**Six-axis collaborative robot arm, 5 kg**

**Who and why**
- For factories that load machines, pack and assemble small goods beside their people. They run the arms themselves and pay for every repair and idle hour.

**Work**
- Payload 5 kg, its centre up to 100 mm ahead of the tool flange.
- Reach 886.5 mm, from the shoulder axis to the last axis.
- Each axis turns at least 150° both ways where the surroundings allow. The first three reach 130°/s, the wrist 160°/s.
- Repeatability ±0.1 mm.
- Two shifts a day, indoors, 5 to 40 °C, IP54.

**People nearby**
- No fence: the arm stops on contact, within the limits of ISO/TS 15066.
- If power fails, arm and load stay up. A technician can still free an axis by hand.
- No loose cables outside.

**Must fit**
- Stand: flat closed plate, four M8 bolts on a 148 mm circle at 45° to the cable exit; two 6 mm dowels 146 mm apart, 10 mm off centre away from the exit.
- Tool: ISO 9409-1-50-4-M6. Eight-pin M8 plug with 0, 12 or 24 V at 0.6 A, four digital and two analogue lines.
- Existing cabinet: 48 V DC, 400 W in typical work, CAN; one four-pin M17 plug.

**Ownership**
- The customer's technician cures a failed axis on site within an hour, with hand tools and few kinds of spares.
- Two people carry the arm: 27 kg at most.

**Business**
- 4,000 a year.
- Factory cost of the arm: €4,500 at most.
- We machine, weld, press, mould, coat and assemble electronics. Regular suppliers cast, forge, extrude and cut gears, and sell us drive parts.

---

**What the shoulder has to lift**

I start with the arm stretched level. The last axis stands 102.5 mm from the first wrist axis, and the load's centre lies 94 + 100 = 194 mm square to that, so its lever about the first wrist axis is √(102.5² + 194²) = 219 mm. With an upper arm of 408 mm and a forearm of 376 mm, the load hangs 1,003 mm from the shoulder. That is 49 N·m. My mass estimates for the arm beyond the shoulder add about 7.1 kg·m, or 70 N·m. So the shoulder, J2, holds about 119 N·m, and in two-shift work that must be a lasting load, not a peak. The elbow, J3, holds about 51 N·m and the first wrist axis, J4, about 12 N·m.

These figures fall into two groups, and so do the joints: three large ones rated 140 N·m lasting and 207 N·m peak, and three small ones rated 14 and 34 N·m. A small joint fails at the elbow. At J1 its 34 N·m would need about three quarters of a second to bring the stretched arm's 9.6 kg·m² to speed. One size for all six would be the simplest spare, but a large joint weighs about 3.4 kg more than a small one. Three of those take the arm from 24 to about 34 kg, over the limit. Six individual joints would save a little mass and cost six sets of tools and spares. Two sizes it is.

The links lie beside each other. A forked elbow would carry its load more evenly, but with tubes this thick the forearm would meet the upper arm before the 150° that the brief asks. With the forearm 121.5 mm to the side, 40 mm stays free between the tubes.

**One joint, built twice**

Gear play decides the reducer. One arcminute at 886.5 mm is 0.26 mm, so an ordinary planetary gear is out. I use strain wave gears, sizes 25 and 14, with the flexspline held and the circular spline as output, at 101:1. The large motor gives 2.2 N·m, or 222 N·m at the joint before losses. At 150°/s it turns at 25 × 101 = 2,525 rpm, within its 2,600. The small one gives 0.42 N·m and turns at 3,030 rpm for 180°/s, within 3,800. A crossed roller bearing, 68 × 110 × 20.7 mm in the large joint, takes the tilting load. Magnetic encoders on motor and output are cheaper than optical ones and bear some dust.

The housings are die-cast A380, with 3 mm walls in the large size and 2.4 mm in the small. At 12,000 of each a year the dies pay, where milling from solid would not fit the cost target. Casting asks for draft, ribs in the side port and 0.5 mm of stock on the seats, which are then turned. Caps and the support plates behind the motors are die-cast too. The large drive board passes its heat through two pads to walls on its support plate, and so to the housing.

The output flange is C45 steel, because screw heads press on the narrow lands beside its keyholes. Motor shaft and brake hub are turned from 42CrMo4.

**Stopping without power**

A spring-applied disc brake catches at once. But its coil must pull off the whole clamping force, which for my linings is 230 N, and hold it off all day. Instead a sprung 7 mm pin enters a three-spoked ring on the motor shaft, and a solenoid of 1.2 N holds it clear. The ring is stamped from spring steel and slips on the linings bonded to its two faces: 230 N × 2 faces × 12.55 mm × 0.35 = 2.0 N·m, or about 202 N·m at the joint. That holds the shoulder's 119 N·m and spares the gear, which bears 369 N·m for a moment. The small clutch slips at 35 N·m.

The price is a short drop. The pin may wait for a third of a motor turn, 120° / 101 = 1.2° at the joint. From the shoulder alone that is 18 mm at full reach, with elbow and J4 up to 30 mm, before the clutch slips at all.

**Links**

The upper arm is a 6061 tube of Ø87 × 4 mm, sawn and turned at its ends, and bonded into turned collars. Peak torque bends its Ø86 ends at 207,000 / 18,000 = 12 MPa, so stiffness sets the wall: 2 mm would nearly double the bending. The forearm tube is Ø75 × 4 mm, bonded onto turned 7075 ends. Dowels clock both tubes, so that J2, J3 and J4 stay parallel. Cast links would need their own dies and cores; a tube needs a saw, a lathe and a milled notch at each end.

Base and forearm bend are A356 gravity castings. The base has a 21.5 mm disc, too thick to die-cast soundly. The bend is a curved hollow, which a sand core shapes with an even 5.5 mm wall. The base has a closed floor, so its socket sits at the side.

**Getting a joint out on site**

Bolting through from inside would mean opening the joint. So hexagon screws stand in most ports, and the next joint's flange has keyholes. It drops over the heads, twists by 6.5° (10° at the wrist) and is tightened with a spanner through a 5 mm gap (4.5 mm). Twelve M4 at 3 N·m carry 12 × 3,750 N × 0.15 × 50 mm = 337 N·m, above the clutch. A radial screw fixes the angle. An acetal ring and a rubber band close the gap. At the upper arm, eight screws through each collar do the same job with 225 N·m.

Four wires, two for 48 V and two for CAN, run from board to board through a tube in each joint's axis. Between a grip at the output and a grommet at the board they have about 130 mm in a large joint and 100 mm in a small one to take the twist. To change a joint, the technician supports the arm, opens the caps, undoes the wires at screw terminals and plugs, pushes band and ring aside and loosens the coupling. Gear and motor stay shut.

On the bench, each joint gets its stator, then the shaft with rotor, bearings and slip clutch, then the gear from the front, and last the output encoder, brake pin, solenoid, board and wires. The arm is built upward from the base, each wire tail fed through before its coupling closes. The tool end is turned from 6061 and holds a small board for the tool's supply and signals.

**Against the brief**

- Payload: met on lasting torque, 119 of 140 N·m at the shoulder and 12 of 14 at J4. Motor heating is to be tested.
- Reach: met, 408 + 376 + 102.5 = 886.5 mm.
- Turning range: met, 175° each way at the joints. Near full fold of the elbow the wrist would meet the shoulder, and software keeps them apart.
- Speed: met by the motors' ratings, 150 and 180°/s, but only while nobody is close. Near people it is missed: the 0.5 m/s limit below holds the stretched arm to 29°/s.
- Repeatability, two-shift life and 5 to 40 °C: to be tested.
- IP54: to be tested. Lip seals, O-rings, foam gaskets, bands and cap plugs are provided.
- Contact limits: missed above about 0.5 m/s, below it to be tested. The drives sense contact from motor current. At 130°/s the stretched arm meets a chest at 2.3 m/s. ISO/TS 15066's model counts half the arm's 24 kg plus the load, 17 kg, which gives about 1,240 N where 280 N is allowed; at 0.5 m/s it gives about 270 N. So the controller monitors the speed and holds arm and load to 0.5 m/s; it allows more only while a scanner finds nobody close. At 0.5 m/s the stretched arm turns at 29°/s, which costs cycle time. The design has no scanner yet, and the buyer hasn't agreed to one or to the slower cycle. Where a chest can be clamped, only 140 N is allowed; the speed for that has to be worked out.
- Holding without power: met on torque at rest; whether the drop described above is allowed is a question to the buyer. Caught sinking at 130°/s, the stretched arm slips about (9.6 + 4.5) × 2.27² / 2 / (202 − 119) = 0.44 rad, or 25°; the 4.5 kg·m² is my estimate for the motor's spinning parts, as felt at the joint. So the drives must brake it before the pins enter, which is still to be designed. The clutch holds the shoulder until lining friction falls from 0.35 to about 0.21.
- Freeing by hand: met, but someone must hold the link. Undoing a cap's three or four screws would be slow if a person is trapped, so each cap has an 8 mm opening over the solenoid's tail, shut by a silicone plug. With the plug prised out, a 5 mm hexagon key, as for the tool's M6 screws, presses the tail; one must come with the arm, and the parts list still lacks it. The plugs are included in the IP54 test.
- No outside cables: met beyond the supply plug and the tool's own lead.
- Stand and tool flange: met. The closed base has four 9 mm holes on a 148 mm circle at 45° to the socket, and 6 mm dowel holes 146 mm apart, 10 mm off centre away from it. The tool flange has four M6 on a 50 mm circle.
- Tool supply: met, 0.8 A at 0, 12 or 24 V, with all six signal lines.
- Cabinet: 48 V, CAN and plug met; 400 W to be tested.
- Repair within an hour: to be tested. Two joint sizes cover all axes.
- Mass: met, 24 of 27 kg.
- Cost: not costed; quotes for drive parts and castings must be set against the €4,500 before release. Two shared joint sizes, die castings, plain tubes and magnetic encoders serve it.

Two weak spots remain. The joints have no hard stops, so a software fault could overtwist the wires. End stops must be added to each joint. And the 40 mm between the tubes, less near the collar, can trap a hand. So the controller limits J3 to less speed and force there, which costs cycle time. Clamping tests must set both values before release.

design.py (build123d, millimetres) builds the pieces and their assembly, and ends with product, the parts list, where each made piece names the folder of its shop programs. Its other words: bodies: what moves as one, the first standing still; joins: how the copies of a body hold; joints: a tree, each at 0 in the pose drawn; stops: copies that meet at the end of a range; couples: gears, screws, belts and cables; followers: pushed along until they touch; springs: their two ends; order: each copy with the way it comes from, and how far; show: about six seconds of the product at work; stands: false if it is held, hung or bolted down; mounted: what a wall, door or bench holds; yearly: how many are made in a year; spec: the ratings, loads, sizes and flows of such a product; drives: what moves each axis; tools: tool points with their payload; harnesses: wires and cables with their ends, holds and runs, cut to length. Part 1 of 3:

FILE: design.py
"""Six-axis collaborative arm, 5 kg at 886.5 mm: three large and three small joint modules, coupled by keyhole flanges."""

from collections import defaultdict, namedtuple
from functools import cache
from math import cos, hypot, radians, sin, sqrt, tan

from build123d import *


# ---------------------------------------------------------------- Axes
SHOULDER_HEIGHT, SHOULDER_STEP, ELBOW_STEP = 122, 140.5, 121.5
UPPER_ARM, FOREARM, WRIST_STEP, TOOL_LENGTH = 408, 376, 102.5, 94
POSE = (0, -45, 99, -36, 47, 0)
TRAVEL = 175  # each way; software keeps it and keeps the links apart, and the joints have no hard stops
GEAR_RATIO = 101  # 200 and 202 teeth, flexspline held

# ---------------------------------------------------------------- Fits and threads
SLIP, SPIGOT_PLAY, BOND, LEAD_IN = 0.03, 0.12, 0.06, 0.4
CLOSE, SEAT_PLAY = 0.01, 0.02  # play of ground pilots, and of bearing seats bored H7
TIGHT, BEARING_TIGHT, RUBBER_TIGHT = 0.03, 0.01, 0.3  # interferences on the diameter
DRAFT, DEEP_DRAFT, STOCK = 1.5, 1, 0.5  # die castings
GRAVITY_STOCK = 1.5
PITCH = {2: 0.4, 2.5: 0.45, 3: 0.5, 4: 0.7, 6: 1}
CLEARANCE = {2: 2.2, 2.5: 2.7, 3: 3.4, 4: 4.5}
COUNTERBORE = {2: 4.2, 3: 6, 4: 7.5}
SOCKET_HEAD = {2: (3.8, 1.5), 2.5: (4.5, 2), 3: (5.5, 2.5), 4: (7, 3)}  # diameter, key
HEXAGON_HEAD = {3: (5.5, 2), 4: (7, 2.8)}  # flats, height
SUNK_HEAD = 2.24  # ISO 10642, in thread diameters
HEAD_UNDER, DISC_UNDER = 0.2, 0.3  # screw heads and the tube flange lie under a bolted face, so that only the face bears
# Every screw takes medium thread locker, which also seals it. In aluminium M4 (class 10.9) is tightened to 3 N m and M3 to 1.2 N m.
CORD, CORD_CORNER = 1, 1.4  # O-rings; the chamfer, in cords, squeezes one 18% in the corner of a spigot
GLAND_W, GLAND_DEPTH = 1.4, 0.75  # in cords: a face groove squeezes its O-ring 25%, and is three quarters full

# ---------------------------------------------------------------- Joint modules
# A module's frame: the origin where barrel and port cross, +z toward the cap, +x out of the port.
SLANT, CAP_LAP, CAP_WALL, BLEND = 15, 1.8, 2.4, 2
GASKET_T, GASKET_SQUEEZE, WASHER_T = 3, 1, 0.5  # closed-cell EPDM foam, which takes up the scatter of two cast rims
SLIDING_WALL, BAND_WALL = 1, 1.7
SLIDING_GRIP, BAND_STRETCH = 0.015, 0.02  # sliding ring and band are moulded under their seats by these shares
BAND_SQUEEZE, LIP_ROOT, LIP_ROOM = 0.3, 1.2, 1.3  # the band's lip leans in at 45 degrees
FLANGE_PROUD = 1  # the output flange stands out of the port and carries the sliding ring
BOARD_T, BOARD_POST, BOARD_SCREW, CAP_SCREW, UNIT_SCREW = 1.6, 20, 2.5, 3, 2
SPOKES, SPOKE_BEYOND, BRAKE_SUNK, LINING_T, PRELOAD_T, SHIM_T = 3, 1.3, 0.5, 0.8, 1.5, 1  # toothed ring and slip clutch
HUB_FLANGE, HUB_SCREW, HUB_SCREW_LENGTH, HUB_SCREW_ANGLES, SHAFT_FLAT = 4.5, 2.5, 5, (180, 270), 0.4
PIN_D, PIN_LENGTH, PIN_BORE, PIN_CROWN, PIN_STROKE, PIN_BOSS, PIN_VENT = 7, 8.5, 5, 1.2, 2.5, 11.5, 2  # brake pin
PIN_SPRING_WIRE, PIN_SPRING_D, PIN_SPRING_FREE = 0.25, 4.6, 18  # throws the pin in 6 ms
SOLENOID_SIZE, SOLENOID_WALL, SOLENOID_FOOT, SOLENOID_SPAN, SOLENOID_TAB = (12, 14, 16.5), 1.2, 6.8, 19, 5
PLUNGER_D, POLE_Z, ROD_D, ROD_OFFSET, BUTTON_D, BUTTON_Z = 5, 4.5, 2, 2.7, 3, 26  # its rod stands outside the spokes' way
FOOT_T, READER_SPAN, READER_H = 1.5, 15, 13
RING_HUB, RING_SCREW, RING_SCREW_LENGTH, RING_SCREW_Z = 6.7, 2, 3, 5.1  # hub of the output encoder's ring
HEAT_R, HEAT_W, HEAT_ARC, PAD_T, PAD_GAP = 42, 4, 42, 1.5, 1.2  # walls that take the large board's heat to the housing
CAM_SCREWS, SPLINE_SCREWS, TUBE_SCREWS = 4, 2, 4
SEAL_STOP, BRIM_GAP = 1, 0.2  # the seal ring's wall behind its lip seal, and the gap between its brim and the housing
GROMMET_LIP = 0.8
WIRE_CLIP_BORE, WIRE_CLIP_T, WIRE_CLIP_W, WIRE_CLIP_REACH, WIRE_CLIP_TURN = 3.8, 0.8, 6, 5.7, 130  # P-clip on top of the drive board
PEG_D, PEG_AHEAD = 3, 4.32  # peg of a Micro-Fit 3.0 right-angle header
WAVES, WAVE_BITE = 3, 0.2
KEY_D, KEY_PLAY = 3, 0.02  # dowels that clock the arm's tubes

WaveSpring = namedtuple("WaveSpring", "bore d t turns free fitted newtons")
ORing = namedtuple("ORing", "bore cord")
Circlip = namedtuple("Circlip", "t groove groove_w back lug lug_w gap hole")  # DIN 471


def spaced(count, start=0.0):
    return [start + 360 * k / count for k in range(count)]


def polar(r, angle):
    return r * cos(radians(angle)), r * sin(radians(angle))


def lean(depth, angle=DRAFT):
    return depth * tan(radians(angle))


def cornered(cord):
    """How far the middle of an O-ring lies from both faces of its corner."""
    return cord * CORD_CORNER * (1 - sqrt(0.5))


class Module:
    """The levels along a module's axis that follow from its sizes."""

    def __init__(m):
        m.face_z = m.mate_z - m.recess
        m.disc_z = m.face_z + DISC_UNDER
        m.keyhole_t = m.recess + FLANGE_PROUD
        m.ring_z = m.mate_z + m.gap
        m.inner_z = m.spline_z + m.spline_w
        m.outer_z = m.inner_z + m.main_seal[2] - 0.5
        m.seal_z = m.outer_z - SEAL_STOP - m.main_seal[2]
        m.brim_z = m.front_z - BRIM_GAP
        m.hat_z = m.inner_z + m.main_bearing[2]
        m.wall_z = m.hat_z + m.hat_t
        m.front_bearing_z = m.wall_z + m.shaft_seal[2] + 1.5
        m.seat_z = m.plate_z - m.plate_t
        m.floor_z = m.plate_z - m.cup_depth
        m.spring_z = m.floor_z - 1.5
        m.hub_z = m.spring_z - m.bearing_spring.fitted
        m.rear_bearing_z = m.hub_z - m.rear_bearing[2]
        m.flange_z = m.plate_z - BRAKE_SUNK + LINING_T
        m.toothed_z = m.plate_z - BRAKE_SUNK - m.brake_t
        m.preload_z = m.toothed_z - LINING_T - PRELOAD_T
        m.shim_z = m.preload_z - m.clutch_spring.fitted - SHIM_T
        m.clip_z = m.shim_z - m.clip.t
        m.flats = m.clip.groove - 0.2
        m.pin_z = m.plate_z - BRAKE_SUNK - PIN_STROKE - PIN_LENGTH
        m.boss_z = m.pin_z + PIN_LENGTH - 0.2
        m.well_z = m.pin_z - 0.5
        m.under_z = m.well_z - 1
        m.encoder_z = (m.flange_z + HUB_FLANGE, m.flange_z + HUB_FLANGE + m.tube_bearing[2])
        m.shaft_end_z = m.encoder_z[0] - 0.5
        m.board_z = m.plate_z + BOARD_POST
        m.tube_end_z = m.encoder_z[1] + RING_HUB
        m.post_z = m.plate_z + m.cap_post
        m.rim_z = m.skirt_z + CAP_LAP
        m.solenoid_r = m.pin_r + ROD_OFFSET
        m.gear_angles = spaced(m.gear_screws, 180 / m.gear_screws)
        m.spline_screw_r = m.spline_r + 0.3
        m.hat_cord_r = (m.hat_cord.bore + m.hat_cord.cord) / 2
        m.spline_cord_r = m.spline_cord.bore / 2 + cornered(m.spline_cord.cord)
        m.housing_cord_r = (m.housing_cord.bore - SPIGOT_PLAY) / 2 + cornered(m.housing_cord.cord)
        m.standoff_angles = [*m.board_angles, m.wire_clip_angle]


class Large(Module):
    name = "Large"
    barrel_d, port_d, port_x, wall = 118, 116, 69, 3
    front_z, mate_z, gap = -61, -71.5, 5  # the housing's end, the mating port's rim, the spanner gap
    step_z = (-26, -60.4)  # the curved step in the barrel: at its sides, at port and back
    skirt_z, skirt_d, cap_z, cap_round = 44, 122, 82.5, 10
    post_r, cap_angles, cap_pocket, cap_seat_z = 48.5, spaced(4, 45), 11, 78.5
    notched = False  # the position screw passes a hole in the port's rim, not a notch
    flange_d, recess, neck_d = 112, 7.5, 90
    screw, coupling_r, coupling_angles, coupling_length = 4, 50, spaced(12, 15), 14
    keyhole_d, twist, coupling_depth, position_depth, position_length = 8.6, 6.5, 10, 4, 10
    rib, rib_rings, rib_angles, pocket_x, window = 2.2, (20, 39), spaced(12, 15), 25, 16
    spline_z, spline_d, spline_w, spline_r, mesh_d, hat_t = -67, 85, 10, 38.5, 63.5, 3  # size 25 gear
    gear_screws, bearing_r, bearing_length, output_length, spline_spigot = 12, 51, 35, 25, 4.5
    hat_brim_d, hat_cord, spline_cord, housing_cord = 89, ORing(91, 1.5), ORing(68, 1), ORing(110, 1)
    cam_screw, cam_r, cam_length = 3, 16.25, 12
    main_bearing, front_bearing, rear_bearing = (68, 110, 20.7), (40, 52, 7), (25, 37, 7)
    main_seal, shaft_seal, nose_seal = (85, 95, 5), (38, 52, 5), (25, 32, 4)
    stator_d, stator_bore, stack, stator_z, end_turns, rotor_bore = 85, 63, 23, -10, 5.5, 42
    shaft_bore, tube_d, tube_bearing, grip_d = 16, 15, (15, 21, 4), 3.7
    disc_d, disc_t, disc_r, disc_screw, disc_length = 46, 2.4, 18.5, 3, 6
    plate_z, plate_t, plate_d, plate_angles, notch = 35, 5, 107, spaced(4, 30), 14
    cup_r, cup_depth, heat_angles, encoder_d, reader_r = 38.7, 10, (54, 126), 44, 43.5
    hub_bore, sleeve_d, hub_d, spigot_d, clip = 19, 22, 30, 25, Circlip(1.2, 21, 1.3, 2.8, 4.2, 4, 3.6, 2)
    brake_d, brake_t, spoke_root, spoke_tip, spoke_blend, pin_r = 28, 2, 5.5, 2.4, 6, 33.5
    clutch_spring = WaveSpring(22.6, 29.6, 0.45, 2, 3.15, 2, 230)  # slips at 2 N m, 202 at the joint
    motor_angle, reader_angle, solenoid_angle, wire_clip_angle = 90, 180, 270, -12
    board_d, board_r, board_angles, cap_post = 104, 48, spaced(4, 60), 40
    sockets = {"J1": (22, -11, 90), "J2": (-12, -28, 180), "J3": (34, 8, 90), "J4": (12, -22, 0), "J5": (0, 19, 0), "J6": (-36, 0, 90), "J7": (11, -38, 0),
               "J8": (-14, 27, 0)}  # x, y, turn
    bearing_spring = WaveSpring(30.6, 36.6, 0.5, 3, 4, 2.3, 250)  # against 166 N of the wave generator's thrust
    rated, peak, speed = 140, 207, 150


class Small(Module):
    name = "Small"
    barrel_d, port_d, port_x, wall = 76, 75, 48.5, 2.4
    front_z, mate_z, gap = -44, -54, 4.5
    step_z = (-23.5, -41)
    skirt_z, skirt_d, cap_z, cap_round = 31, 79.5, 61, 4
    post_r, cap_angles, cap_pocket, cap_seat_z = 30.5, spaced(3, 60), 8, 57
    notched = True
    flange_d, recess, neck_d = 71, 6, 53
    screw, coupling_r, coupling_angles, coupling_length = 3, 30.5, [a for a in spaced(12) if a % 180], 12
    keyhole_d, twist, coupling_depth, position_depth, position_length = 6.8, 10, 5, 3, 8
    rib, rib_rings, rib_angles, pocket_x, window = 1.5, (13, 23), spaced(12), 24, 9
    spline_z, spline_d, spline_w, spline_r, mesh_d, hat_t = -50, 50, 6, 22, 35.6, 2.5  # size 14 gear
    gear_screws, bearing_r, bearing_length, output_length, spline_spigot = 8, 32, 25, 20, 3
    hat_brim_d, hat_cord, spline_cord, housing_cord = 54, ORing(56, 1), ORing(38, 0.6), ORing(70, 1)
    cam_screw, cam_r, cam_length = 2, 10, 8
    main_bearing, front_bearing, rear_bearing = (38, 70, 15.1), (25, 32, 4), (15, 24, 5)
    main_seal, shaft_seal, nose_seal = (50, 58, 4), (24, 32, 4), (15, 21, 3)
    stator_d, stator_bore, stack, stator_z, end_turns, rotor_bore = 50, 36, 14, -11, 4, 26
    shaft_bore, tube_d, tube_bearing, grip_d = 11, 10, (10, 15, 4), 3.6
    disc_d, disc_t, disc_r, disc_screw, disc_length = 31, 1.8, 12.5, 2, 5
    plate_z, plate_t, plate_d, plate_angles, notch = 21, 4, 67, spaced(3, 45), 10
    cup_r, cup_depth, heat_angles, encoder_d, reader_r = 22.7, 9, (), 29, 27.5
    hub_bore, sleeve_d, hub_d, spigot_d, clip = 14, 17, 24, 19, Circlip(1, 16.2, 1.1, 2.3, 3.8, 3.4, 3.3, 1.7)
    brake_d, brake_t, spoke_root, spoke_tip, spoke_blend, pin_r = 21, 1.5, 3.5, 1.8, 4, 20
    clutch_spring = WaveSpring(17.4, 23.4, 0.2, 3, 2.4, 1.3, 52)  # slips at 0.35 N m, 35 at the joint
    motor_angle, reader_angle, solenoid_angle, wire_clip_angle = 90, 122, 225, -16
    board_d, board_r, board_angles, cap_post = 66, 29.5, spaced(3, 30), 33
    sockets = {"J1": (9, -17.5, 135), "J2": (-3.5, -22, 180), "J3": (18, 13, 0), "J4": (10.5, -5, 0), "J5": (0, 9.2, 0), "J6": (-13.5, 16.5, 0), "J7": (-12, -22, 180),
               "J8": (-8, 26, 0)}
    bearing_spring = WaveSpring(19.2, 23.6, 0.25, 3, 2.8, 1.4, 76)  # against 49 N
    rated, peak, speed = 14, 34, 180


LARGE, SMALL = Large(), Small()

GROOVE_PITCH, GROOVE_W, GROOVE_DEPTH, GROOVE_FIRST, GROOVES = 4, 2.2, 1.5, -47, 25  # cooling grooves of the large cap
FIELD_X, FIELD_HALF = (-11, 9), (22, 44)  # its plain field, a trapezium
CROWN_D, CROWN_H, FACET_Y = 68, 2.5, 28  # raised top and side facets of the small cap
FLARE = ((75.6, 5), (78.2, 1.5), (78.4, 0.5))  # the small barrel swells toward its cap: diameter, depth under the skirt
PLUG_BORE, PLUG_SPOT, PLUG_HEAD = 8, 12, 1.5  # the cap's plugged opening, through which a 5 mm hexagon key reaches the solenoid's tail

# ---------------------------------------------------------------- Base
BASE_D, BASE_T, BASE_NECK_D, BASE_EDGE = 170, 21.5, 119.5, 1.5
BASE_H = SHOULDER_HEIGHT + LARGE.mate_z
BLOCK_W, BLOCK_H, BLOCK_BLEND, NECK_EDGE = 38, 41, 3, 1.2
EDGE_BREAK = 0.5  # the underside's rim and the mouths of the holes in the disc
BASE_BOLT_D, BASE_BOLT_R, BASE_BOLT_ANGLES, DOWEL_D, DOWEL_AT = 9, 74, spaced(4, 45), 6, (-10, 73)
WELL_D, WELL_FLOOR = 88, 6
BASE_NOTCH_ANGLE = 90
INLET_Z, INLET_X, INLET_D = 23, 83, 28  # the socket stands on a spot face, so the plug's coupling ring turns clear of block and table
INLET_THREAD, INLET_PITCH, INLET_LENGTH = 20, 1.5, 10

# ---------------------------------------------------------------- Upper arm and forearm
UPPER_TUBE_D, UPPER_TUBE_WALL = 87, 4
UPPER_SEAT_D, COLLAR_KEY_Z, COLLAR_KEY_LENGTH = 86, -2.5, 16  # the tube's turned ends, and the dowel in their notch
COLLAR_CURVE = [(58, 3), (56.2, 11), (50.5, 19.5), (47.6, 24.5), (46.6, 29.5)]  # radius, height above the port's rim
COLLAR_ANGLES = [a + side for a in spaced(4) for side in (-15, 15)]
COLLAR_SEAT, COLLAR_STOP, COLLAR_SCREW_LENGTH = 10.5, -4.5, 25  # screw heads and tube end, from the port's rim
UPPER_TUBE_LENGTH = UPPER_ARM - 2 * (LARGE.port_x + COLLAR_STOP)
BEND_SECTIONS = (116, 112.5, 103.5, 92, 82, 76.5, 75)  # diameters at even steps round the bend
BEND_INSIDE, BEND_RIM = 5, 68.5
BEND_DROP = ELBOW_STEP + LARGE.mate_z
BEND_WALL, BEND_MOUTHS, BEND_LANDS = 5.5, (86, 50), (23, 17)  # bores and depths of the screw rings
FORE_TUBE_WALL, SPIGOT_D, SPIGOT_LENGTH, SPIGOT_WALL, END_BORE = 4, 68.5, 22, 3.5, 44
END_KEY_Z, END_KEY_LENGTH, END_KEY_R = SMALL.recess + SMALL.gap + 3, 6, 35.4
END_NOTCH_R, END_NOTCH_DEPTH, END_NOTCH_CORNER = 36, 5, 1  # the dowel's notch inside each end of the tube
FORE_TUBE_LENGTH = FOREARM - BEND_RIM - SMALL.port_x - 2 * SMALL.gap

# ---------------------------------------------------------------- Tool end, from the flange's face inward
BOSS_D, BOSS_H, SPOT_D, SPOT_DEPTH, TOOL_BOLT_R, TOOL_THREAD, TOOL_PIN_D = 63, 7, 31.5, 6, 25, 6, 6  # ISO 9409-1-50-4-M6
TOOL_BOLT_ANGLES, TOOL_SEAM, TOOL_H = spaced(4, 45), 30.5, TOOL_LENGTH + SMALL.mate_z
TOOL_SOCKET_Z, TOOL_SOCKET_SEAT, TOOL_SOCKET_REACH, TOOL_SOCKET_SPOT = 22, 37, 50, 11
DUST_CAP_D, DUST_CAP_NECK, DUST_CAP_DOME, DUST_CAP_FLUTES = 10, 2, 3, 20
TOOL_SOCKET_THREAD, TOOL_SOCKET_PITCH, TOOL_SOCKET_LENGTH, TOOL_SOCKET_NOSE = 8, 0.5, 7, 10
TOOL_FLOOR, TOOL_ROOM_D, TOOL_REBATE_D, TOOL_REBATE, TOOL_RING_BORE = 12, 56, 70, 2.5, 47
TOOL_SCREW, TOOL_SCREW_LENGTH, TOOL_SCREW_R, TOOL_SCREW_ANGLES = 2.5, 10, 31.5, spaced(12, 15)
TOOL_BOARD_D, TOOL_BOARD_R, TOOL_BOARD_ANGLES, TOOL_SPACER = 54, 22, (90, 180, 270), 4
TOOL_SOCKETS = {"J1": (-15, 5, 90), "J2": (-12, -4.5, 90), "J3": (3, -10.5, 90)}  # x, y, turn


# ================================================================ Sketches and cutters
def broken(corners):
    """The points (r, z) of a half section; a third number is a chamfer on that corner."""
    points = []
    for before, corner, after in zip(corners[-1:] + corners[:-1], corners, corners[1:] + corners[:1]):
        r, z = corner[:2]
        for other in (before, after) if len(corner) == 3 else ():
            share = corner[2] / hypot(other[0] - r, other[1] - z)
            points.append((r + (other[0] - r) * share, z + (other[1] - z) * share))
        if len(corner) == 2:
            points.append(corner)
    return points


def outline(corners, plane=Plane.XZ):
    with BuildSketch(plane) as sketch:
        with BuildLine():
            Polyline(*broken(corners), close=True)
        make_face()
    return sketch.sketch


def ring(bore, d, z0, z1, edge=None):
    """The half section of a plain ring."""
    corners = [(bore / 2, z0), (d / 2, z0), (d / 2, z1), (bore / 2, z1)]
    return [(*c, edge) for c in corners] if edge else corners


def slots(r0, r1, width, angles, plane):
    """Radial slots with round ends about r0 and r1."""
    with BuildSketch(plane) as sketch:
        with Locations(*around((r0 + r1) / 2, angles)):
            SlotCenterToCenter(r1 - r0, width)
    return sketch.sketch


def disc(d, plane):
    with BuildSketch(plane) as sketch:
        Circle(d / 2)
    return sketch.sketch


def hexagon(flats, z):
    with BuildSketch(Plane.XY.offset(z)) as sketch:
        RegularPolygon(flats / 2, 6, major_radius=False)
    return sketch.sketch


def around(r, angles, z=0):
    return [Rot(0, 0, a) * Pos(r, 0, z) for a in angles]


def up(z):
    return Pos(0, 0, z)


def frame(origin, x, z):
    return Location(Plane(origin=origin, x_dir=x, z_dir=z))


FLIP = Rot(180, 0, 0)
RADIAL = Rot(0, 90, 0)
STANDING = (Align.CENTER, Align.CENTER, Align.MIN)
BESIDE = (Align.MIN, Align.CENTER, Align.MIN)


def slanted(z):
    """The plane of a cap's rim, crossing the axis at z."""
    return Plane(origin=(0, 0, z), x_dir=(cos(radians(SLANT)), 0, sin(radians(SLANT))), z_dir=(-sin(radians(SLANT)), 0, cos(radians(SLANT))))


def oval(d, plane):
    """What the slanted rim cuts from a barrel of diameter d."""
    with BuildSketch(plane) as sketch:
        Ellipse(d / 2 / cos(radians(SLANT)), d / 2)
    return sketch.sketch


def thread_depths(d, engaged):
    """Depths of the thread and of its drilled hole for a screw that enters so far."""
    return round(engaged + 1.6 * PITCH[d], 1), round(engaged + 3.6 * PITCH[d], 1)


@cache
def tapped(d, engaged):
    """A blind tapped hole below z = 0."""
    (thread, drilled), core = thread_depths(d, engaged), (d - PITCH[d]) / 2
    with BuildPart() as hole:
        revolve(outline([(0, 0), (d / 2, 0), (d / 2, -thread), (core, -thread), (core, -drilled), (0, -drilled - lean(core, 20))]), Axis.Z)
    return hole.part


@cache
def counterbored(d, grip, sunk):
    """A screw's hole, its head seated on z = 0."""
    with BuildPart() as hole:
        revolve(outline([(0, sunk), (COUNTERBORE[d] / 2, sunk), (COUNTERBORE[d] / 2, 0), (CLEARANCE[d] / 2, 0), (CLEARANCE[d] / 2, -grip), (0, -grip)]), Axis.Z)
    return hole.part


def gland(r, cord, z):
    """The half section of an O-ring's groove in the face at z, whichever way that looks."""
    return outline(ring(2 * r - GLAND_W * cord, 2 * r + GLAND_W * cord, z - GLAND_DEPTH * cord, z + GLAND_DEPTH * cord))


def mouth_chamfer(m):
    """With the seal ring's spigot and brim it shuts in the housing's O-ring."""
    return round(CORD_CORNER * m.housing_cord.cord - BRIM_GAP - SPIGOT_PLAY / 2, 1)


def head_room(d):
    return d + HEAD_UNDER


def port_frame(m):
    """On the rim of a housing's port: +z out of it, +x toward its notch."""
    return frame((m.port_x, 0, 0), (0, 0, 1), (1, 0, 0))


@cache
def port_cutter(m):
    """What is machined from every port: rim, recess, coupling threads and the position screw's notch."""
    r, beyond = m.flange_d / 2, m.port_d / 2 + 4
    with BuildPart() as cutter:
        revolve(outline([(0, -m.recess), (r, -m.recess), (r, -LEAD_IN), (r + LEAD_IN, 0), (beyond, 0), (beyond, 3), (0, 3)]), Axis.Z)
        if m.notched:
            with Locations((r, 0, -m.position_depth - m.screw / 2 - 0.2)):
                Box(10, m.screw + 0.1, m.recess, align=STANDING)
        else:
            with Locations(Pos(r, 0, -m.position_depth) * RADIAL):
                Cylinder((m.screw + 0.1) / 2, 10)
        with Locations(*around(m.coupling_r, m.coupling_angles, -m.recess)):
            add(tapped(m.screw, m.coupling_depth))
    return cutter.part


@cache
def keyhole_cutter(m):
    """Keyholes and position thread of a flange whose face lies on z = 0."""
    with BuildPart() as cutter:
        with BuildSketch():
            for a in m.coupling_angles:
                SlotArc(Edge.make_three_point_arc(*(polar(m.coupling_r, a + m.twist * t) for t in (0, 0.5, 1))), CLEARANCE[m.screw])
                with Locations(polar(m.coupling_r, a + m.twist)):
                    Circle(m.keyhole_d / 2)
        extrude(amount=m.keyhole_t)
        with Locations(Pos(m.flange_d / 2, 0, m.recess - m.position_depth) * RADIAL):
            add(tapped(m.screw, position_engaged(m)))
    return cutter.part


def position_engaged(m):
    return m.position_length - (m.port_d - m.flange_d) / 2


def bearing_engaged(m):
    return m.ring_z + head_room(m.screw) + m.bearing_length - m.wall_z


def cam_engaged(m):
    return head_room(m.cam_screw) + m.cam_length - m.spline_w


def plate_length(m):
    return 2 * m.screw + 4


def shoulders(bearing):
    """Diameters of the shoulders that touch only the inner and only the outer ring."""
    bore, d, _ = bearing
    return round(bore + 0.3 * (d - bore), 1), round(d - 0.3 * (d - bore), 1)


# ================================================================ Housing and cap
def step_line(m, r, shift):
    """The curved line round the barrel at which it steps down to the port's diameter."""
    side, end = m.step_z
    points = [(*polar(r, a), side + (end - side) * abs(cos(radians(a))) ** 1.7 + shift) for a in spaced(24, 180)]
    return Wire([Edge.make_spline(points, periodic=True, parameters=list(range(25)))])


@cache
def port_pockets(m):
    """The pockets between the ribs of a port, in the port's frame."""
    top, floor = STOCK - m.recess, m.pocket_x - m.port_x
    r, mouth, spread = m.port_d / 2 - m.wall - 0.5, m.flange_d / 2 - STOCK, lean(top - floor)
    rib = [(-m.rib / 2, top), (m.rib / 2, top), (m.rib / 2 + spread, floor), (-m.rib / 2 - spread, floor)]
    with BuildPart() as pockets:
        revolve(outline([(0, floor), (r - lean(top - floor, DEEP_DRAFT), floor), (r, top), (mouth - lean(m.recess, 4), top), (mouth, STOCK), (0, STOCK)]), Axis.Z)
        for middle in m.rib_rings:
            revolve(outline([(middle + x, z) for x, z in rib]), Axis.Z, mode=Mode.SUBTRACT)
        for a in m.rib_angles:
            start = m.rib_rings[cos(radians(a)) > 0.9]  # the wires' way stays free
            extrude(outline(rib, Plane.YZ.rotated((0, 0, a)).offset(start)), amount=r, dir=(*polar(1, a), 0), mode=Mode.SUBTRACT)
        bosses = slots(m.coupling_r, m.port_d / 2, 1.75 * m.screw + 2 * lean(top - floor, DEEP_DRAFT), m.coupling_angles, Plane.XY.offset(floor))
        extrude(bosses, amount=top - floor, taper=DEEP_DRAFT, mode=Mode.SUBTRACT)
        with Locations(up(-m.port_x) * RADIAL):
            Cylinder(m.barrel_d / 2, 2 * m.port_d, mode=Mode.SUBTRACT)
    return pockets.part


@cache
def motor_room(m):
    """The room behind the bulkhead, round the stator's sleeve and the screw bosses."""
    top, floor, seat = m.rim_z + lean(m.barrel_d / 2, SLANT), m.wall_z + m.wall + 1, m.seat_z + STOCK
    inside, sleeve, bore = m.barrel_d / 2 - m.wall, m.stator_d / 2 + m.wall - 0.4, m.stator_d / 2 - 0.3
    ledge, hub_top, hub = m.stator_z + STOCK, m.front_bearing_z + m.front_bearing[2], m.front_bearing[1] / 2
    narrow, eye = m.stator_d / 2 - 1.5, shoulders(m.front_bearing)[1] / 2 - STOCK
    with BuildPart() as room:
        revolve(outline([
            (0, top), (inside, top), (inside - lean(top - floor, DEEP_DRAFT), floor, 1), (sleeve + lean(seat - floor, DEEP_DRAFT), floor, 1), (sleeve, seat), (bore, seat),
            (narrow, ledge), (narrow - lean(ledge - floor, 3), floor, 1), (hub + m.wall + lean(hub_top - floor, 4), floor, 1), (hub + m.wall, hub_top),
            (hub - 0.3, hub_top), (hub - 0.8, m.front_bearing_z + STOCK), (eye, m.front_bearing_z + STOCK), (eye - 0.3, m.front_bearing_z - 3), (0, m.front_bearing_z - 3),
        ]), Axis.Z)
        boss_top = m.wall_z + thread_depths(m.screw, bearing_engaged(m))[1] + 2
        for angles, z in ((m.gear_angles, boss_top), (m.plate_angles, seat)):
            width = 1.6 * m.screw + 2 * lean(z - floor, DEEP_DRAFT)
            for a in angles:
                across = outline([(-width / 2, floor), (width / 2, floor), (0.8 * m.screw, z), (-0.8 * m.screw, z)], Plane.YZ.rotated((0, 0, a)).offset(sleeve - 1))
                extrude(across, amount=inside - sleeve + 2, dir=(*polar(1, a), 0), mode=Mode.SUBTRACT)
        low = m.stator_z + m.stack + 1
        gate = [(-m.notch / 2, seat), (m.notch / 2, seat), (m.notch / 2 - 1, low), (1 - m.notch / 2, low)]  # for the motor's leads
        extrude(outline(gate, Plane.YZ.rotated((0, 0, m.motor_angle)).offset(bore - 3)), amount=m.wall + 5, dir=(*polar(1, m.motor_angle), 0))
    return room.part


@cache
def wire_window(m):
    """From the middle of the port into the room round the stator's sleeve."""
    with BuildPart() as window:
        mouth = slots(0, m.rib_rings[1] - m.rib - m.window / 2, m.window, [0], Plane(port_frame(m) * up(1 - m.recess) * FLIP))
        extrude(mouth, amount=m.port_x - m.recess - m.barrel_d / 2 + 2.7 * m.wall, taper=3)
    return window.part


@cache
def housing_casting(m):
    r, port, front = m.barrel_d / 2, m.port_d / 2, m.front_z - STOCK
    bevel = [Wire.make_circle(port - 8, Plane.XY.offset(front - 10).rotated((0, 0, 180))), step_line(m, port - 0.5, -1.5 * (r - port + 0.5)),
             step_line(m, r + 0.5, 0.75), Wire.make_circle(r + 20, Plane.XY.offset(m.cap_z + 1).rotated((0, 0, 180)))]
    bore, seal, seal_floor = m.main_bearing[1] / 2 - 0.3, m.shaft_seal[1] / 2 - 0.3, m.wall_z + m.shaft_seal[2] - STOCK
    with BuildPart() as casting:
        with Locations(up(front) * Rot(0, 0, 180)):
            Cylinder(r, m.cap_z - front, align=STANDING)
        add(Solid.make_loft(bevel, ruled=True), mode=Mode.INTERSECT)
        with Locations(up(front) * Rot(0, 0, 180)):
            Cylinder(port, -front, align=STANDING)
        with Locations(RADIAL):
            Cylinder(port, m.port_x + STOCK, align=STANDING)
        crotch = [e for e in casting.edges() if abs(hypot((e @ 0.4).X, (e @ 0.4).Y) - r) + abs(hypot((e @ 0.4).Y, (e @ 0.4).Z) - port) < 0.01]
        fillet(crotch, BLEND)
        if m is SMALL:
            loft([oval(d, slanted(m.skirt_z - depth)) for d, depth in FLARE], ruled=True)
        split(bisect_by=slanted(m.rim_z), keep=Keep.BOTTOM)
        revolve(outline([(0, front), (bore, front), (bore - lean(m.wall_z - m.front_z, 2), m.wall_z - STOCK), (seal, m.wall_z - STOCK),
                         (seal - 0.5, seal_floor), (0, seal_floor)]), Axis.Z, mode=Mode.SUBTRACT)
        add(motor_room(m), mode=Mode.SUBTRACT)
        add(port_frame(m) * port_pockets(m), mode=Mode.SUBTRACT)
        add(wire_window(m), mode=Mode.SUBTRACT)
    return casting.part


@cache
def make_housing(m):
    bore, seal, eye = (m.main_bearing[1] + SEAT_PLAY) / 2, m.shaft_seal[1] / 2, shoulders(m.front_bearing)[1] / 2
    hub, stator, plate = (m.front_bearing[1] + CLOSE) / 2, (m.stator_d + BOND) / 2, m.plate_d / 2 + 0.5
    seal_floor, hub_top = m.wall_z + m.shaft_seal[2], m.front_bearing_z + m.front_bearing[2]
    with BuildPart() as housing:
        add(housing_casting(m))
        revolve(outline([
            (0, m.front_z - 2), (m.barrel_d, m.front_z - 2), (m.barrel_d, m.front_z), (bore, m.front_z, mouth_chamfer(m)), (bore, m.wall_z), (seal, m.wall_z, LEAD_IN),
            (seal, seal_floor), (eye, seal_floor), (eye, m.front_bearing_z), (hub, m.front_bearing_z), (hub, hub_top - LEAD_IN), (hub + 1, hub_top + 1 - LEAD_IN),
            (hub + 1, m.stator_z), (stator, m.stator_z), (stator, m.seat_z, LEAD_IN), (plate, m.seat_z), (plate, m.plate_z), (0, m.plate_z),
        ]), Axis.Z, mode=Mode.SUBTRACT)
        with Locations(*[at * FLIP for at in around(m.bearing_r, m.gear_angles, m.wall_z)]):
            add(tapped(m.screw, bearing_engaged(m)), mode=Mode.SUBTRACT)
        with Locations(*around(m.post_r, m.plate_angles, m.seat_z)):
            add(tapped(m.screw, plate_length(m) - m.plate_t), mode=Mode.SUBTRACT)
        add(port_frame(m) * port_cutter(m), mode=Mode.SUBTRACT)
    return housing.part


def cap_grooves(m):
    """The large cap's grooves, which stop short of its plain field, its screw pockets and its plug."""
    with BuildSketch(Plane(up(m.cap_z) * FLIP)) as sketch:
        for k in range(GROOVES):
            x, keep_off = GROOVE_FIRST + k * GROOVE_PITCH, m.cap_pocket / 2 + 3
            px, py = polar(m.post_r, m.cap_angles[0])
            end = m.port_d / 2 if abs(abs(x) - px) >= keep_off else py - sqrt(keep_off**2 - (abs(x) - px) ** 2)
            spans = [(-end, end)]
            if FIELD_X[0] <= x <= FIELD_X[1]:
                start = FIELD_HALF[0] + (FIELD_HALF[1] - FIELD_HALF[0]) * (x - FIELD_X[0]) / (FIELD_X[1] - FIELD_X[0])
                spans = [(-end, -start), (start, end)]
                if abs(x) < PLUG_SPOT / 2 + 3:  # the plug lies on x = 0
                    spans[1] = (m.solenoid_r + sqrt((PLUG_SPOT / 2 + 3) ** 2 - x**2), end)
            for y0, y1 in spans:
                with Locations((x, (y0 + y1) / 2)):
                    SlotCenterToCenter(y1 - y0, GROOVE_W, rotation=90)
    return sketch.sketch


def facet(m, side, sunk=0.0):
    """The plane of one side facet of the small cap."""
    rise, run = CROWN_H + m.cap_round - 0.5, m.port_d / 2 - FACET_Y
    return Plane(origin=(0, side * FACET_Y, m.cap_z), z_dir=(0, side * rise, run)).offset(-sunk)


def cap_relief(m):
    """What the cap's top has beyond its wall."""
    return GROOVE_DEPTH if m is LARGE else 0.6


def plug_place(m):
    """Over the solenoid's tail, sunk so far that one plug fits the wall of both caps."""
    return Rot(0, 0, m.solenoid_angle) * Pos(m.solenoid_r, 0, m.cap_z - cap_relief(m))


@cache
def plug_cutter():
    """The cored opening for the plug, whose head is seated on z = 0."""
    r, spot, depth = PLUG_BORE / 2, PLUG_SPOT / 2, CAP_WALL + 1
    with BuildPart() as cutter:
        revolve(outline([(0, 3), (spot + lean(3, 8), 3), (spot, 0), (r, 0), (r + lean(depth), -depth), (0, -depth)]), Axis.Z)
    return cutter.part


@cache
def cap_room(m):
    ceiling, low = m.cap_z - CAP_WALL - cap_relief(m), m.skirt_z - lean(m.skirt_d / 2, SLANT) - 1
    r, ledge = m.port_d / 2 - CAP_WALL - 0.2, m.rim_z + GASKET_T - GASKET_SQUEEZE
    with BuildPart() as room:
        revolve(outline([(0, low), (r + lean(ceiling - low), low), (r, ceiling), (0, ceiling)]), Axis.Z)
        fillet(room.edges().sort_by(Axis.Z)[-1], max(m.cap_round - 4, 5))
        for side in (1, -1) if m is SMALL else ():
            split(bisect_by=facet(m, side, CAP_WALL), keep=Keep.BOTTOM)
        pads = slots(m.post_r, m.skirt_d / 2, m.cap_pocket + 2, m.cap_angles, Plane(up(ceiling) * FLIP))
        extrude(pads, amount=ceiling - m.post_z, taper=6, mode=Mode.SUBTRACT)
        loft([oval(m.barrel_d + 1, slanted(m.skirt_z - 1)), oval(m.barrel_d + 0.3, slanted(ledge))], ruled=True)
    return room.part


@cache
def cap_pin(m):
    """A cored screw hole."""
    with BuildPart() as pin:
        Cone(CLEARANCE[CAP_SCREW] / 2 + 0.35, CLEARANCE[CAP_SCREW] / 2, m.cap_seat_z - m.post_z, align=STANDING)
    return pin.part


@cache
def make_cap(m):
    r, low = m.port_d / 2, m.skirt_z - lean(m.skirt_d / 2, SLANT)
    top = m.cap_z - (CROWN_H if m is SMALL else 0)
    with BuildPart() as cap:
        revolve(outline([(0, low), (r + lean(top - low, 1 if m is LARGE else DRAFT), low), (r, top), (0, top)]), Axis.Z)
        fillet(cap.edges().sort_by(Axis.Z)[-1], m.cap_round)
        split(bisect_by=slanted(m.skirt_z + 1), keep=Keep.TOP)
        bead = ((m.skirt_d, 0), (m.skirt_d - 0.4, 4.2), (m.skirt_d - 1.6, 5.8), (m.port_d - 1, 8.5))
        loft([oval(d, slanted(m.skirt_z + z)) for d, z in bead], ruled=True)
        if m is LARGE:
            extrude(cap_grooves(m), amount=GROOVE_DEPTH, taper=10, mode=Mode.SUBTRACT)
        else:
            revolve(outline([(0, top - 1), (CROWN_D / 2 + 0.8, top - 1), (CROWN_D / 2, m.cap_z, 0.6), (0, m.cap_z)]), Axis.Z)
            for side in (1, -1):
                split(bisect_by=facet(m, side), keep=Keep.BOTTOM)
        pockets = slots(m.post_r, m.skirt_d / 2, m.cap_pocket, m.cap_angles, Plane(up(m.cap_z) * FLIP))
        extrude(pockets, amount=m.cap_z - m.cap_seat_z, taper=8, mode=Mode.SUBTRACT)
        add(cap_room(m), mode=Mode.SUBTRACT)
        with Locations(*around(m.post_r, m.cap_angles, m.post_z)):
            add(cap_pin(m), mode=Mode.SUBTRACT)
        with Locations(plug_place(m)):
            add(plug_cutter(), mode=Mode.SUBTRACT)
    return cap.part


def gasket_diameters(m):
    return m.barrel_d - 6, m.barrel_d


@cache
def make_gasket(m):
    """Drawn at its free thickness, into the rim and the cap that squeeze it."""
    inner, outer = gasket_diameters(m)
    with BuildPart() as gasket:
        extrude(oval(outer, Plane.XY), amount=GASKET_T)
        extrude(oval(inner, Plane.XY), amount=GASKET_T, mode=Mode.SUBTRACT)
    return gasket.part


# ================================================================ Output end
# Three lip seals and five O-rings shut the gear's grease room. Each bolted face has its O-ring inside the screws, so that the screw holes and
# the gear's seat stay dry; a sixth, at the housing's mouth, keeps splash water out of that seat.
def seal_ring_section(m):
    """Its spigot clamps bearing and flexspline, so its brim stays just off the housing. The lip seal is pressed in from outside."""
    bore, seal, spigot = m.spline_d / 2 + 1.5, m.main_seal[1] / 2, (m.main_bearing[1] - SPIGOT_PLAY) / 2
    mouth, heads, stop = seal + 0.75, m.ring_z + head_room(m.screw), m.outer_z - SEAL_STOP
    return [(mouth, m.ring_z, 0.3), (m.port_d / 2, m.ring_z, 0.3), (m.port_d / 2, m.brim_z), (spigot, m.brim_z), (spigot, m.outer_z, LEAD_IN),
            (bore, m.outer_z, 0.2), (bore, stop), (seal, stop), (seal, heads, LEAD_IN), (mouth, heads)]


@cache
def make_seal_ring(m):
    with BuildPart() as seal_ring:
        revolve(outline(seal_ring_section(m)), Axis.Z)
        with Locations(*[at * FLIP for at in around(m.bearing_r, m.gear_angles, m.ring_z + head_room(m.screw))]):
            add(counterbored(m.screw, m.bearing_length, head_room(m.screw)), mode=Mode.SUBTRACT)
    return seal_ring.part


def output_flange_section(m):
    rim, back, pilot = (m.flange_d - SPIGOT_PLAY) / 2, m.face_z + m.keyhole_t, m.spline_z + 3
    bore, seal, relief = m.nose_seal[0] / 2 + 0.5, m.nose_seal[1] / 2, m.mesh_d / 2 + 0.5
    return [((m.disc_d + 0.4) / 2, m.face_z), (rim, m.face_z, LEAD_IN), (rim, back, 0.2), (m.neck_d / 2, back), (m.neck_d / 2, pilot, 0.2),
            (m.spline_d / 2, pilot, LEAD_IN), (m.spline_d / 2, m.spline_z), (relief, m.spline_z), (relief, m.spline_z - 1), (seal, m.spline_z - 1, LEAD_IN),
            (seal, nose_z(m)), (bore, nose_z(m)), (bore, m.disc_z + m.disc_t, LEAD_IN), ((m.disc_d + 0.4) / 2, m.disc_z + m.disc_t)]


def nose_z(m):
    return m.spline_z - 1 - m.nose_seal[2]


@cache
def make_output_flange(m):
    with BuildPart() as flange:
        revolve(outline(output_flange_section(m)), Axis.Z)
        add(up(m.face_z) * keyhole_cutter(m), mode=Mode.SUBTRACT)
        with Locations(*[at * FLIP for at in around(m.spline_r, m.gear_angles, m.face_z + head_room(m.screw))]):
            add(counterbored(m.screw, m.output_length, head_room(m.screw)), mode=Mode.SUBTRACT)
        with Locations(*[at * FLIP for at in around(m.disc_r, spaced(TUBE_SCREWS), m.disc_z + m.disc_t)]):
            add(tapped(m.disc_screw, m.disc_length - m.disc_t), mode=Mode.SUBTRACT)
    return flange.part


def tube_flange_section(m):
    bore, hub, end = (m.tube_d + BOND) / 2, (m.nose_seal[0] + 1 - SLIP) / 2, nose_z(m) - 0.5
    return [(bore, m.disc_z, 0.2), (m.disc_d / 2, m.disc_z, 0.2), (m.disc_d / 2, m.disc_z + m.disc_t, 0.3), (hub, m.disc_z + m.disc_t), (hub, end, LEAD_IN), (bore, end, 0.3)]


@cache
def make_tube_flange(m):
    with BuildPart() as flange:
        revolve(outline(tube_flange_section(m)), Axis.Z)
        with Locations(*[at * FLIP for at in around(m.disc_r, spaced(TUBE_SCREWS), m.disc_z)]):
            CounterSinkHole(CLEARANCE[m.disc_screw] / 2, SUNK_HEAD * m.disc_screw / 2, counter_sink_angle=90)
    return flange.part


@cache
def make_wire_tube(m):
    with BuildPart() as tube:
        revolve(outline(ring(m.tube_d - 2, m.tube_d - CLOSE, m.disc_z, m.tube_end_z)), Axis.Z)
    return tube.part


def band_seat(m):
    return m.flange_d - SPIGOT_PLAY + 2 * SLIDING_WALL


def sliding_ring_section(m):
    """It stands on the port's rim, clings to the flange, covers the spanner gap and backs the band; drawn at its free size."""
    inner, top = (m.flange_d - SPIGOT_PLAY) * (1 - SLIDING_GRIP) / 2, m.gap - LIP_ROOM
    outer, taper = inner + SLIDING_WALL, lean(top, DEEP_DRAFT)
    return [(inner, 0), (outer, 0), (outer - taper, top), (inner - taper, top)]

@cache
def make_sliding_ring(m):
    with BuildPart() as sliding_ring:
        revolve(outline(sliding_ring_section(m)), Axis.Z)
        with Locations((m.flange_d / 2, 0, 0)):  # split, so that it springs over the housing
            extrude(outline([(-0.8, 0), (0.8, 0), (0.7, m.gap), (-0.7, m.gap)], Plane.YZ), amount=m.port_d, dir=(1, 0, 0), mode=Mode.SUBTRACT)
    return sliding_ring.part


def band_section(m):
    inner, knee, top = band_seat(m) * (1 - BAND_STRETCH) / 2, m.gap - LIP_ROOM, m.gap + BAND_SQUEEZE
    outer, tip, half = inner + BAND_WALL, inner + LIP_ROOT - (top - knee), LIP_ROOT / 2
    return [(outer, 0), (outer, top - (outer - tip)), (tip, top), (tip - half, top - half), (inner, knee), (inner, 0)]


@cache
def make_band(m):
    """Stretched onto the sliding ring between the port's rim and the seal ring, against which its thin greased lip bends; drawn at its free size."""
    with BuildPart() as band:
        revolve(outline(band_section(m)), Axis.Z)
    return band.part


# ================================================================ Motor shaft, support plate and brake
def motor_shaft_section(m):
    """The seal's land is smaller than the journal behind it, so the bearing passes over it untouched."""
    bore, nose, land, rotor, stub = m.shaft_bore / 2, m.nose_seal[0] / 2, m.shaft_seal[0] / 2, (m.rotor_bore - BOND) / 2, (m.hub_bore - SEAT_PLAY) / 2
    front, rear = ((bearing[0] + BEARING_TIGHT) / 2 for bearing in (m.front_bearing, m.rear_bearing))
    collar, neck = shoulders(m.front_bearing)[0] / 2, shoulders(m.rear_bearing)[0] / 2
    tip, journal_z, collar_z, rotor_end = nose_z(m) + 0.3, m.front_bearing_z - 0.5, m.front_bearing_z + m.front_bearing[2], m.stator_z + m.stack
    return [(bore, tip, 0.3), (nose, tip, LEAD_IN), (nose, m.inner_z), (land, m.inner_z, LEAD_IN), (land, journal_z - front + land), (front, journal_z), (front, collar_z),
            (collar, collar_z), (collar, m.stator_z - 3), (rotor + 1.5, m.stator_z - 2), (rotor + 1.5, m.stator_z), (rotor, m.stator_z), (rotor, rotor_end, LEAD_IN),
            (neck, rotor_end), (neck, m.rear_bearing_z), (rear, m.rear_bearing_z), (rear, m.hub_z, 0.2), (stub, m.hub_z), (stub, m.shaft_end_z, 0.3), (bore, m.shaft_end_z, 0.3)]


@cache
def make_motor_shaft(m):
    with BuildPart() as shaft:
        revolve(outline(motor_shaft_section(m)), Axis.Z)
        with Locations(*[at * FLIP for at in around(m.cam_r, spaced(CAM_SCREWS), m.inner_z)]):
            add(tapped(m.cam_screw, cam_engaged(m)), mode=Mode.SUBTRACT)
        with Locations(*around(m.hub_bore / 2 - SHAFT_FLAT, HUB_SCREW_ANGLES, m.flange_z)):
            Box(2, m.hub_bore, HUB_FLANGE, align=BESIDE, mode=Mode.SUBTRACT)
    return shaft.part


@cache
def plate_notches(m):
    """For the through wires and the motor's leads."""
    with BuildPart() as notches:
        for angle, r in ((0, m.stator_d / 2 + 1.5), (m.motor_angle, m.stator_bore / 2)):
            mouth = slots(r + m.notch / 2, m.plate_d / 2 + m.notch, m.notch, [-angle], Plane(up(m.plate_z) * FLIP))
            extrude(mouth, amount=m.plate_z - m.under_z, taper=3)
    return notches.part


def pin_place(m, z):
    return Rot(0, 0, m.solenoid_angle) * Pos(m.pin_r, 0, z)


def plate_eye(m):
    return m.bearing_spring.bore / 2 - 0.1


@cache
def brake_room(m):
    """The support plate's cup, round the cored boss that guides the brake pin."""
    with BuildPart() as room:
        revolve(outline([(0, m.plate_z), (m.cup_r, m.plate_z), (m.cup_r - 0.6, m.floor_z, 0.8), (0, m.floor_z)]), Axis.Z)
        boss = slots(m.pin_r, m.cup_r + 1, PIN_BOSS, [m.solenoid_angle], Plane.XY.offset(m.floor_z))
        extrude(boss, amount=m.boss_z - m.floor_z, taper=3, mode=Mode.SUBTRACT)
        with Locations(pin_place(m, m.boss_z)):
            Cone(PIN_D / 2 + 0.6, PIN_D / 2 + 0.9, m.plate_z - m.boss_z, align=STANDING)
        with Locations(pin_place(m, m.well_z + STOCK)):
            Cone(PIN_D / 2 - 1, PIN_D / 2 - STOCK, m.boss_z - m.well_z - STOCK, align=STANDING)
    return room.part


def heat_strip(plane, width=HEAT_W):
    with BuildSketch(plane) as sketch:
        SlotArc(Edge.make_three_point_arc(*(polar(HEAT_R, t * HEAT_ARC) for t in (-0.5, 0, 0.5))), width)
    return sketch.sketch


@cache
def plate_casting(m):
    rim, pilot, seat, hub, eye = m.plate_d / 2, m.stator_d / 2, m.seat_z - STOCK, m.rear_bearing[1] / 2, plate_eye(m) - STOCK
    with BuildPart() as casting:
        revolve(outline([
            (eye - 0.3, m.plate_z), (rim - 0.3, m.plate_z), (rim, seat), (pilot + STOCK, seat, 0.6), (pilot + 0.2, m.under_z), (hub + m.wall + 0.5, m.under_z, 1),
            (hub + m.wall, m.rear_bearing_z - STOCK), (hub - 0.3, m.rear_bearing_z - STOCK), (hub - 0.9, m.spring_z - STOCK, 0.5), (eye, m.spring_z - STOCK),
            (eye - 0.3, m.floor_z),
        ]), Axis.Z)
        add(brake_room(m), mode=Mode.SUBTRACT)
        add(plate_notches(m), mode=Mode.SUBTRACT)
        for angle in m.heat_angles:
            height, plane = BOARD_POST - PAD_GAP, Plane.XY.offset(m.plate_z).rotated((0, 0, angle))
            extrude(heat_strip(plane, HEAT_W + 2 * lean(height)), amount=height, taper=DRAFT)
    return casting.part


def foot_screws(m, z):
    feet = ((m.solenoid_angle, m.solenoid_r + SOLENOID_FOOT, SOLENOID_SPAN), (m.reader_angle, m.reader_r, READER_SPAN))
    return [Rot(0, 0, angle) * Pos(r, side * span / 2, z) for angle, r, span in feet for side in (-1, 1)]


def plate_holes(m):
    """Diameter, whether it is a thread, and places of the support plate's holes."""
    return [(CLEARANCE[m.screw], False, around(m.post_r, m.plate_angles, m.plate_z)), (CAP_SCREW, True, around(m.post_r, m.cap_angles, m.plate_z)),
            (BOARD_SCREW, True, around(m.board_r, m.standoff_angles, m.plate_z)), (UNIT_SCREW, True, foot_screws(m, m.plate_z))]


@cache
def make_support_plate(m):
    hub, eye, pilot, pin = (m.rear_bearing[1] + SEAT_PLAY) / 2, plate_eye(m), (m.stator_d + BOND - SLIP) / 2, PIN_D / 2
    guide = [(0, m.boss_z), (pin + 0.3, m.boss_z), (pin, m.boss_z - 0.3), (pin, m.pin_z), (pin - 0.1, m.pin_z), (pin - 0.1, m.well_z),
             (PIN_VENT / 2, m.well_z), (PIN_VENT / 2, m.under_z), (0, m.under_z)]
    with BuildPart() as plate:
        add(plate_casting(m))
        revolve(outline([
            (0, m.plate_z), (eye, m.plate_z), (eye, m.spring_z), (hub, m.spring_z), (hub, m.rear_bearing_z, LEAD_IN), (pilot - 1, m.rear_bearing_z),
            (pilot - 1, m.under_z + LEAD_IN - 1), (pilot, m.under_z + LEAD_IN), (pilot, m.seat_z), (m.plate_d, m.seat_z), (m.plate_d, m.stator_z), (0, m.stator_z),
        ]), Axis.Z, mode=Mode.SUBTRACT)
        revolve(pin_place(m, 0) * outline(guide), Axis(pin_place(m, 0)), mode=Mode.SUBTRACT)
        for d, _, places in plate_holes(m):
            with Locations(*places):
                Hole(d / 2, m.plate_t)
    return plate.part


def brake_hub_section(m):
    """A sleeve for the clutch, the flange that it presses on, and a spigot for the encoder's ring and the wire tube's bearing."""
    bore, sleeve, flange, spigot, seat = (d / 2 for d in (m.hub_bore, m.sleeve_d - SLIP, m.hub_d, m.spigot_d, m.tube_bearing[1] - BEARING_TIGHT))
    back, end = m.encoder_z
    return [(bore, m.hub_z, 0.3), (sleeve, m.hub_z, 0.3), (sleeve, m.flange_z), (flange, m.flange_z, 0.2), (flange, back, 0.2), (spigot, back),
            (spigot, end, 0.3), (seat, end, 0.3), (seat, back), (bore, back)]


def hub_screws(m, r):
    return [at * RADIAL for at in around(r, HUB_SCREW_ANGLES, m.flange_z + HUB_FLANGE / 2)]


@cache
def make_brake_hub(m):
    with BuildPart() as hub:
        revolve(outline(brake_hub_section(m)), Axis.Z)
        revolve(outline(ring(m.clip.groove, m.hub_d, m.clip_z, m.clip_z + m.clip.groove_w)), Axis.Z, mode=Mode.SUBTRACT)
        with Locations(*around(m.flats / 2, (0, 180), m.hub_z)):
            Box(2, m.sleeve_d, m.toothed_z - m.hub_z, align=BESIDE, mode=Mode.SUBTRACT)
        with Locations(*hub_screws(m, 0)):
            Cylinder(HUB_SCREW / 2, m.hub_d, align=STANDING, mode=Mode.SUBTRACT)
    return hub.part


@cache
def make_toothed_ring(m):
    """Light and springy: a spoke that meets the pin at full speed bends, within two thirds of its elastic limit, until the clutch slips."""
    root, tip = m.brake_d / 2 - 1, m.pin_r + SPOKE_BEYOND - m.spoke_tip / 2
    with BuildPart() as toothed:
        with BuildSketch() as star:
            Circle(m.brake_d / 2)
            with PolarLocations(0, SPOKES):
                Polygon((root, -m.spoke_root / 2), (tip, -m.spoke_tip / 2), (tip, m.spoke_tip / 2), (root, m.spoke_root / 2), align=None)
            with PolarLocations(tip, SPOKES):
                Circle(m.spoke_tip / 2)
            fillet([v for v in star.vertices() if abs(hypot(v.X, v.Y) - m.brake_d / 2) < 0.01], m.spoke_blend)
            Circle(m.sleeve_d / 2 + 0.05, mode=Mode.SUBTRACT)
        extrude(amount=m.brake_t)
    return toothed.part


def preload_bore(m):
    with BuildSketch() as sketch:
        Circle(m.sleeve_d / 2 + 0.05)
        Rectangle(m.flats + 0.1, m.hub_d, mode=Mode.INTERSECT)
    return sketch.sketch


@cache
def make_preload_ring(m):
    """It turns with the hub's flats, so the pin stops only the toothed ring and its linings."""
    with BuildPart() as preload:
        Cylinder(m.hub_d / 2, PRELOAD_T, align=STANDING)
        extrude(preload_bore(m), amount=PRELOAD_T, mode=Mode.SUBTRACT)
    return preload.part


def brake_pin_section(over=0.0):
    r, depth = (PIN_D - SLIP) / 2 + over, PIN_LENGTH - PIN_CROWN
    return [(0, depth), (PIN_BORE / 2, depth), (PIN_BORE / 2, 0), (r, 0, 0.3 + over), (r, PIN_LENGTH, 0.2 + over), (0, PIN_LENGTH)]


@cache
def make_brake_pin():
    with BuildPart() as pin:
        revolve(outline(brake_pin_section()), Axis.Z)
    return pin.part


# ================================================================ Boards
def board_notches(m):
    """Angle, inner radius and width of the notches for cap standoffs and leads."""
    edge = m.board_d / 2
    return [*((a, m.post_r - 3.5, 7) for a in m.cap_angles), (0, edge - 6, m.notch + 2), (m.motor_angle, edge - 6, m.notch),
            (m.reader_angle, edge - 4.5, 8), (m.solenoid_angle, edge - 4.5, 8)]


@cache
def make_drive_board(m):
    with BuildPart() as board:
        with BuildSketch():
            Circle(m.board_d / 2)
            Circle(m.tube_d / 2 - 1, mode=Mode.SUBTRACT)
            for angle, r, width in board_notches(m):
                add(slots(r + width / 2, m.board_d, width, [angle], Plane.XY), mode=Mode.SUBTRACT)
            with Locations(*around(m.board_r, m.standoff_angles)):
                Circle(CLEARANCE[BOARD_SCREW] / 2, mode=Mode.SUBTRACT)
            with Locations(polar(m.solenoid_r, m.solenoid_angle)):
                Circle(BUTTON_D / 2 + 0.5, mode=Mode.SUBTRACT)
            if m is SMALL:
                with Locations((m.sockets["J5"][0], m.sockets["J5"][1] + PEG_AHEAD)):
                    Circle(PEG_D / 2, mode=Mode.SUBTRACT)
        extrude(amount=BOARD_T)
    return board.part


def make_tool_board():
    with BuildPart() as board:
        with BuildSketch():
            Circle(TOOL_BOARD_D / 2)
            with Locations(*around(TOOL_BOARD_R, TOOL_BOARD_ANGLES)):
                Circle(CLEARANCE[BOARD_SCREW] / 2, mode=Mode.SUBTRACT)
        extrude(amount=BOARD_T)
    return board.part


# ================================================================ Base
BASE_PORT = up(BASE_H) * Rot(0, 0, BASE_NOTCH_ANGLE)
INLET = Pos(INLET_X, 0, INLET_Z) * RADIAL


def neck_r(z):
    return BASE_NECK_D / 2 + lean(BASE_H + GRAVITY_STOCK - z, 2)


@cache
def base_casting():
    low, top, face = -GRAVITY_STOCK, BASE_H + GRAVITY_STOCK, BASE_H - LARGE.recess + GRAVITY_STOCK
    mouth, edge = LARGE.flange_d / 2 - GRAVITY_STOCK, BASE_D / 2 - lean(BASE_T - low, 1)
    with BuildPart() as casting:
        with BuildSketch(Plane.YZ.offset(WELL_D / 2 + 2)) as block:
            with Locations((0, BASE_T - 3)):
                Trapezoid(BLOCK_W, BLOCK_H - BASE_T + 3, 88, align=(Align.CENTER, Align.MIN))
            fillet(block.vertices().group_by(Axis.Y)[-1], 3)
        extrude(amount=(BASE_D - WELL_D) / 2)
        revolve(outline([(0, low), (BASE_D / 2, low), (BASE_D / 2 - lean(top - low, 1), top), (0, top)]), Axis.Z, mode=Mode.INTERSECT)
        with Locations(up(BASE_T - 3) * Rot(0, 0, 180)):
            Cone(neck_r(BASE_T - 3), neck_r(top), top - BASE_T + 3, align=STANDING)
        fillet([e for e in casting.edges() if (p := e @ 0.5).X > 0 and BASE_T < p.Z < BASE_H and abs(hypot(p.X, p.Y) - neck_r(p.Z)) < 0.01], BLOCK_BLEND)
        with BuildSketch(Plane.XZ) as plinth:
            Polygon((0, low), (BASE_D / 2, low), (edge, BASE_T), (neck_r(BASE_T), BASE_T), (neck_r(BASE_T) - 0.5, BASE_T + 4), (0, BASE_T + 4), align=None)
            fillet([v for v in plinth.vertices() if abs(v.Y - BASE_T) < 0.01], BASE_EDGE)
        revolve(axis=Axis.Z)
        with BuildSketch(Plane.XZ) as well:
            Polygon((0, WELL_FLOOR), (WELL_D / 2 - lean(face - WELL_FLOOR, 3), WELL_FLOOR), (WELL_D / 2, face), (mouth - 0.4, face), (mouth, top), (0, top), align=None)
            fillet([v for v in well.vertices() if hypot(v.X - mouth, v.Y - face) < 1], BASE_EDGE)
            fillet([v for v in well.vertices() if abs(v.Y - WELL_FLOOR) < 0.01 and v.X > 1], 4)
        revolve(axis=Axis.Z, mode=Mode.SUBTRACT)
    return casting.part


def make_base():
    core, thread_end, well = (INLET_THREAD - INLET_PITCH) / 2, -INLET_LENGTH - 2 * INLET_PITCH, WELL_D / 2 - 6 - INLET_X
    with BuildPart() as base:
        add(base_casting())
        split(bisect_by=Plane.XY)
        add(BASE_PORT * port_cutter(LARGE), mode=Mode.SUBTRACT)
        chamfer(base.faces().sort_by(Axis.Z)[-1].outer_wire().edges(), NECK_EDGE)
        with Locations(*around(BASE_BOLT_R, BASE_BOLT_ANGLES)):
            Hole(BASE_BOLT_D / 2)
        with Locations(DOWEL_AT, (DOWEL_AT[0], -DOWEL_AT[1])):
            Hole(DOWEL_D / 2)
        for z in (0, BASE_T):
            chamfer(base.faces().filter_by(Plane.XY).filter_by_position(Axis.Z, z - 0.1, z + 0.1)[0].inner_wires().edges(), EDGE_BREAK)
        revolve(outline([(BASE_D / 2 - EDGE_BREAK, 0), (BASE_D / 2 + 1, 0), (BASE_D / 2 + 1, EDGE_BREAK + 1)]), Axis.Z, mode=Mode.SUBTRACT)
        inlet = [(0, 20), (INLET_D / 2, 20), (INLET_D / 2, 0), (INLET_THREAD / 2, 0), (INLET_THREAD / 2, thread_end), (core, thread_end), (core, well), (0, well)]
        revolve(INLET * outline(inlet), Axis((0, 0, INLET_Z), (1, 0, 0)), mode=Mode.SUBTRACT)
    return base.part


# ================================================================ Upper arm and forearm
# Each bonded end has a dowel opposite its position screw, which keeps J2, J3 and J4 parallel.
COLLAR_KEY = Pos(0.3 - LARGE.flange_d / 2, 0, COLLAR_KEY_Z) * RADIAL
END_KEY = Pos(-END_KEY_R, 0, END_KEY_Z) * RADIAL
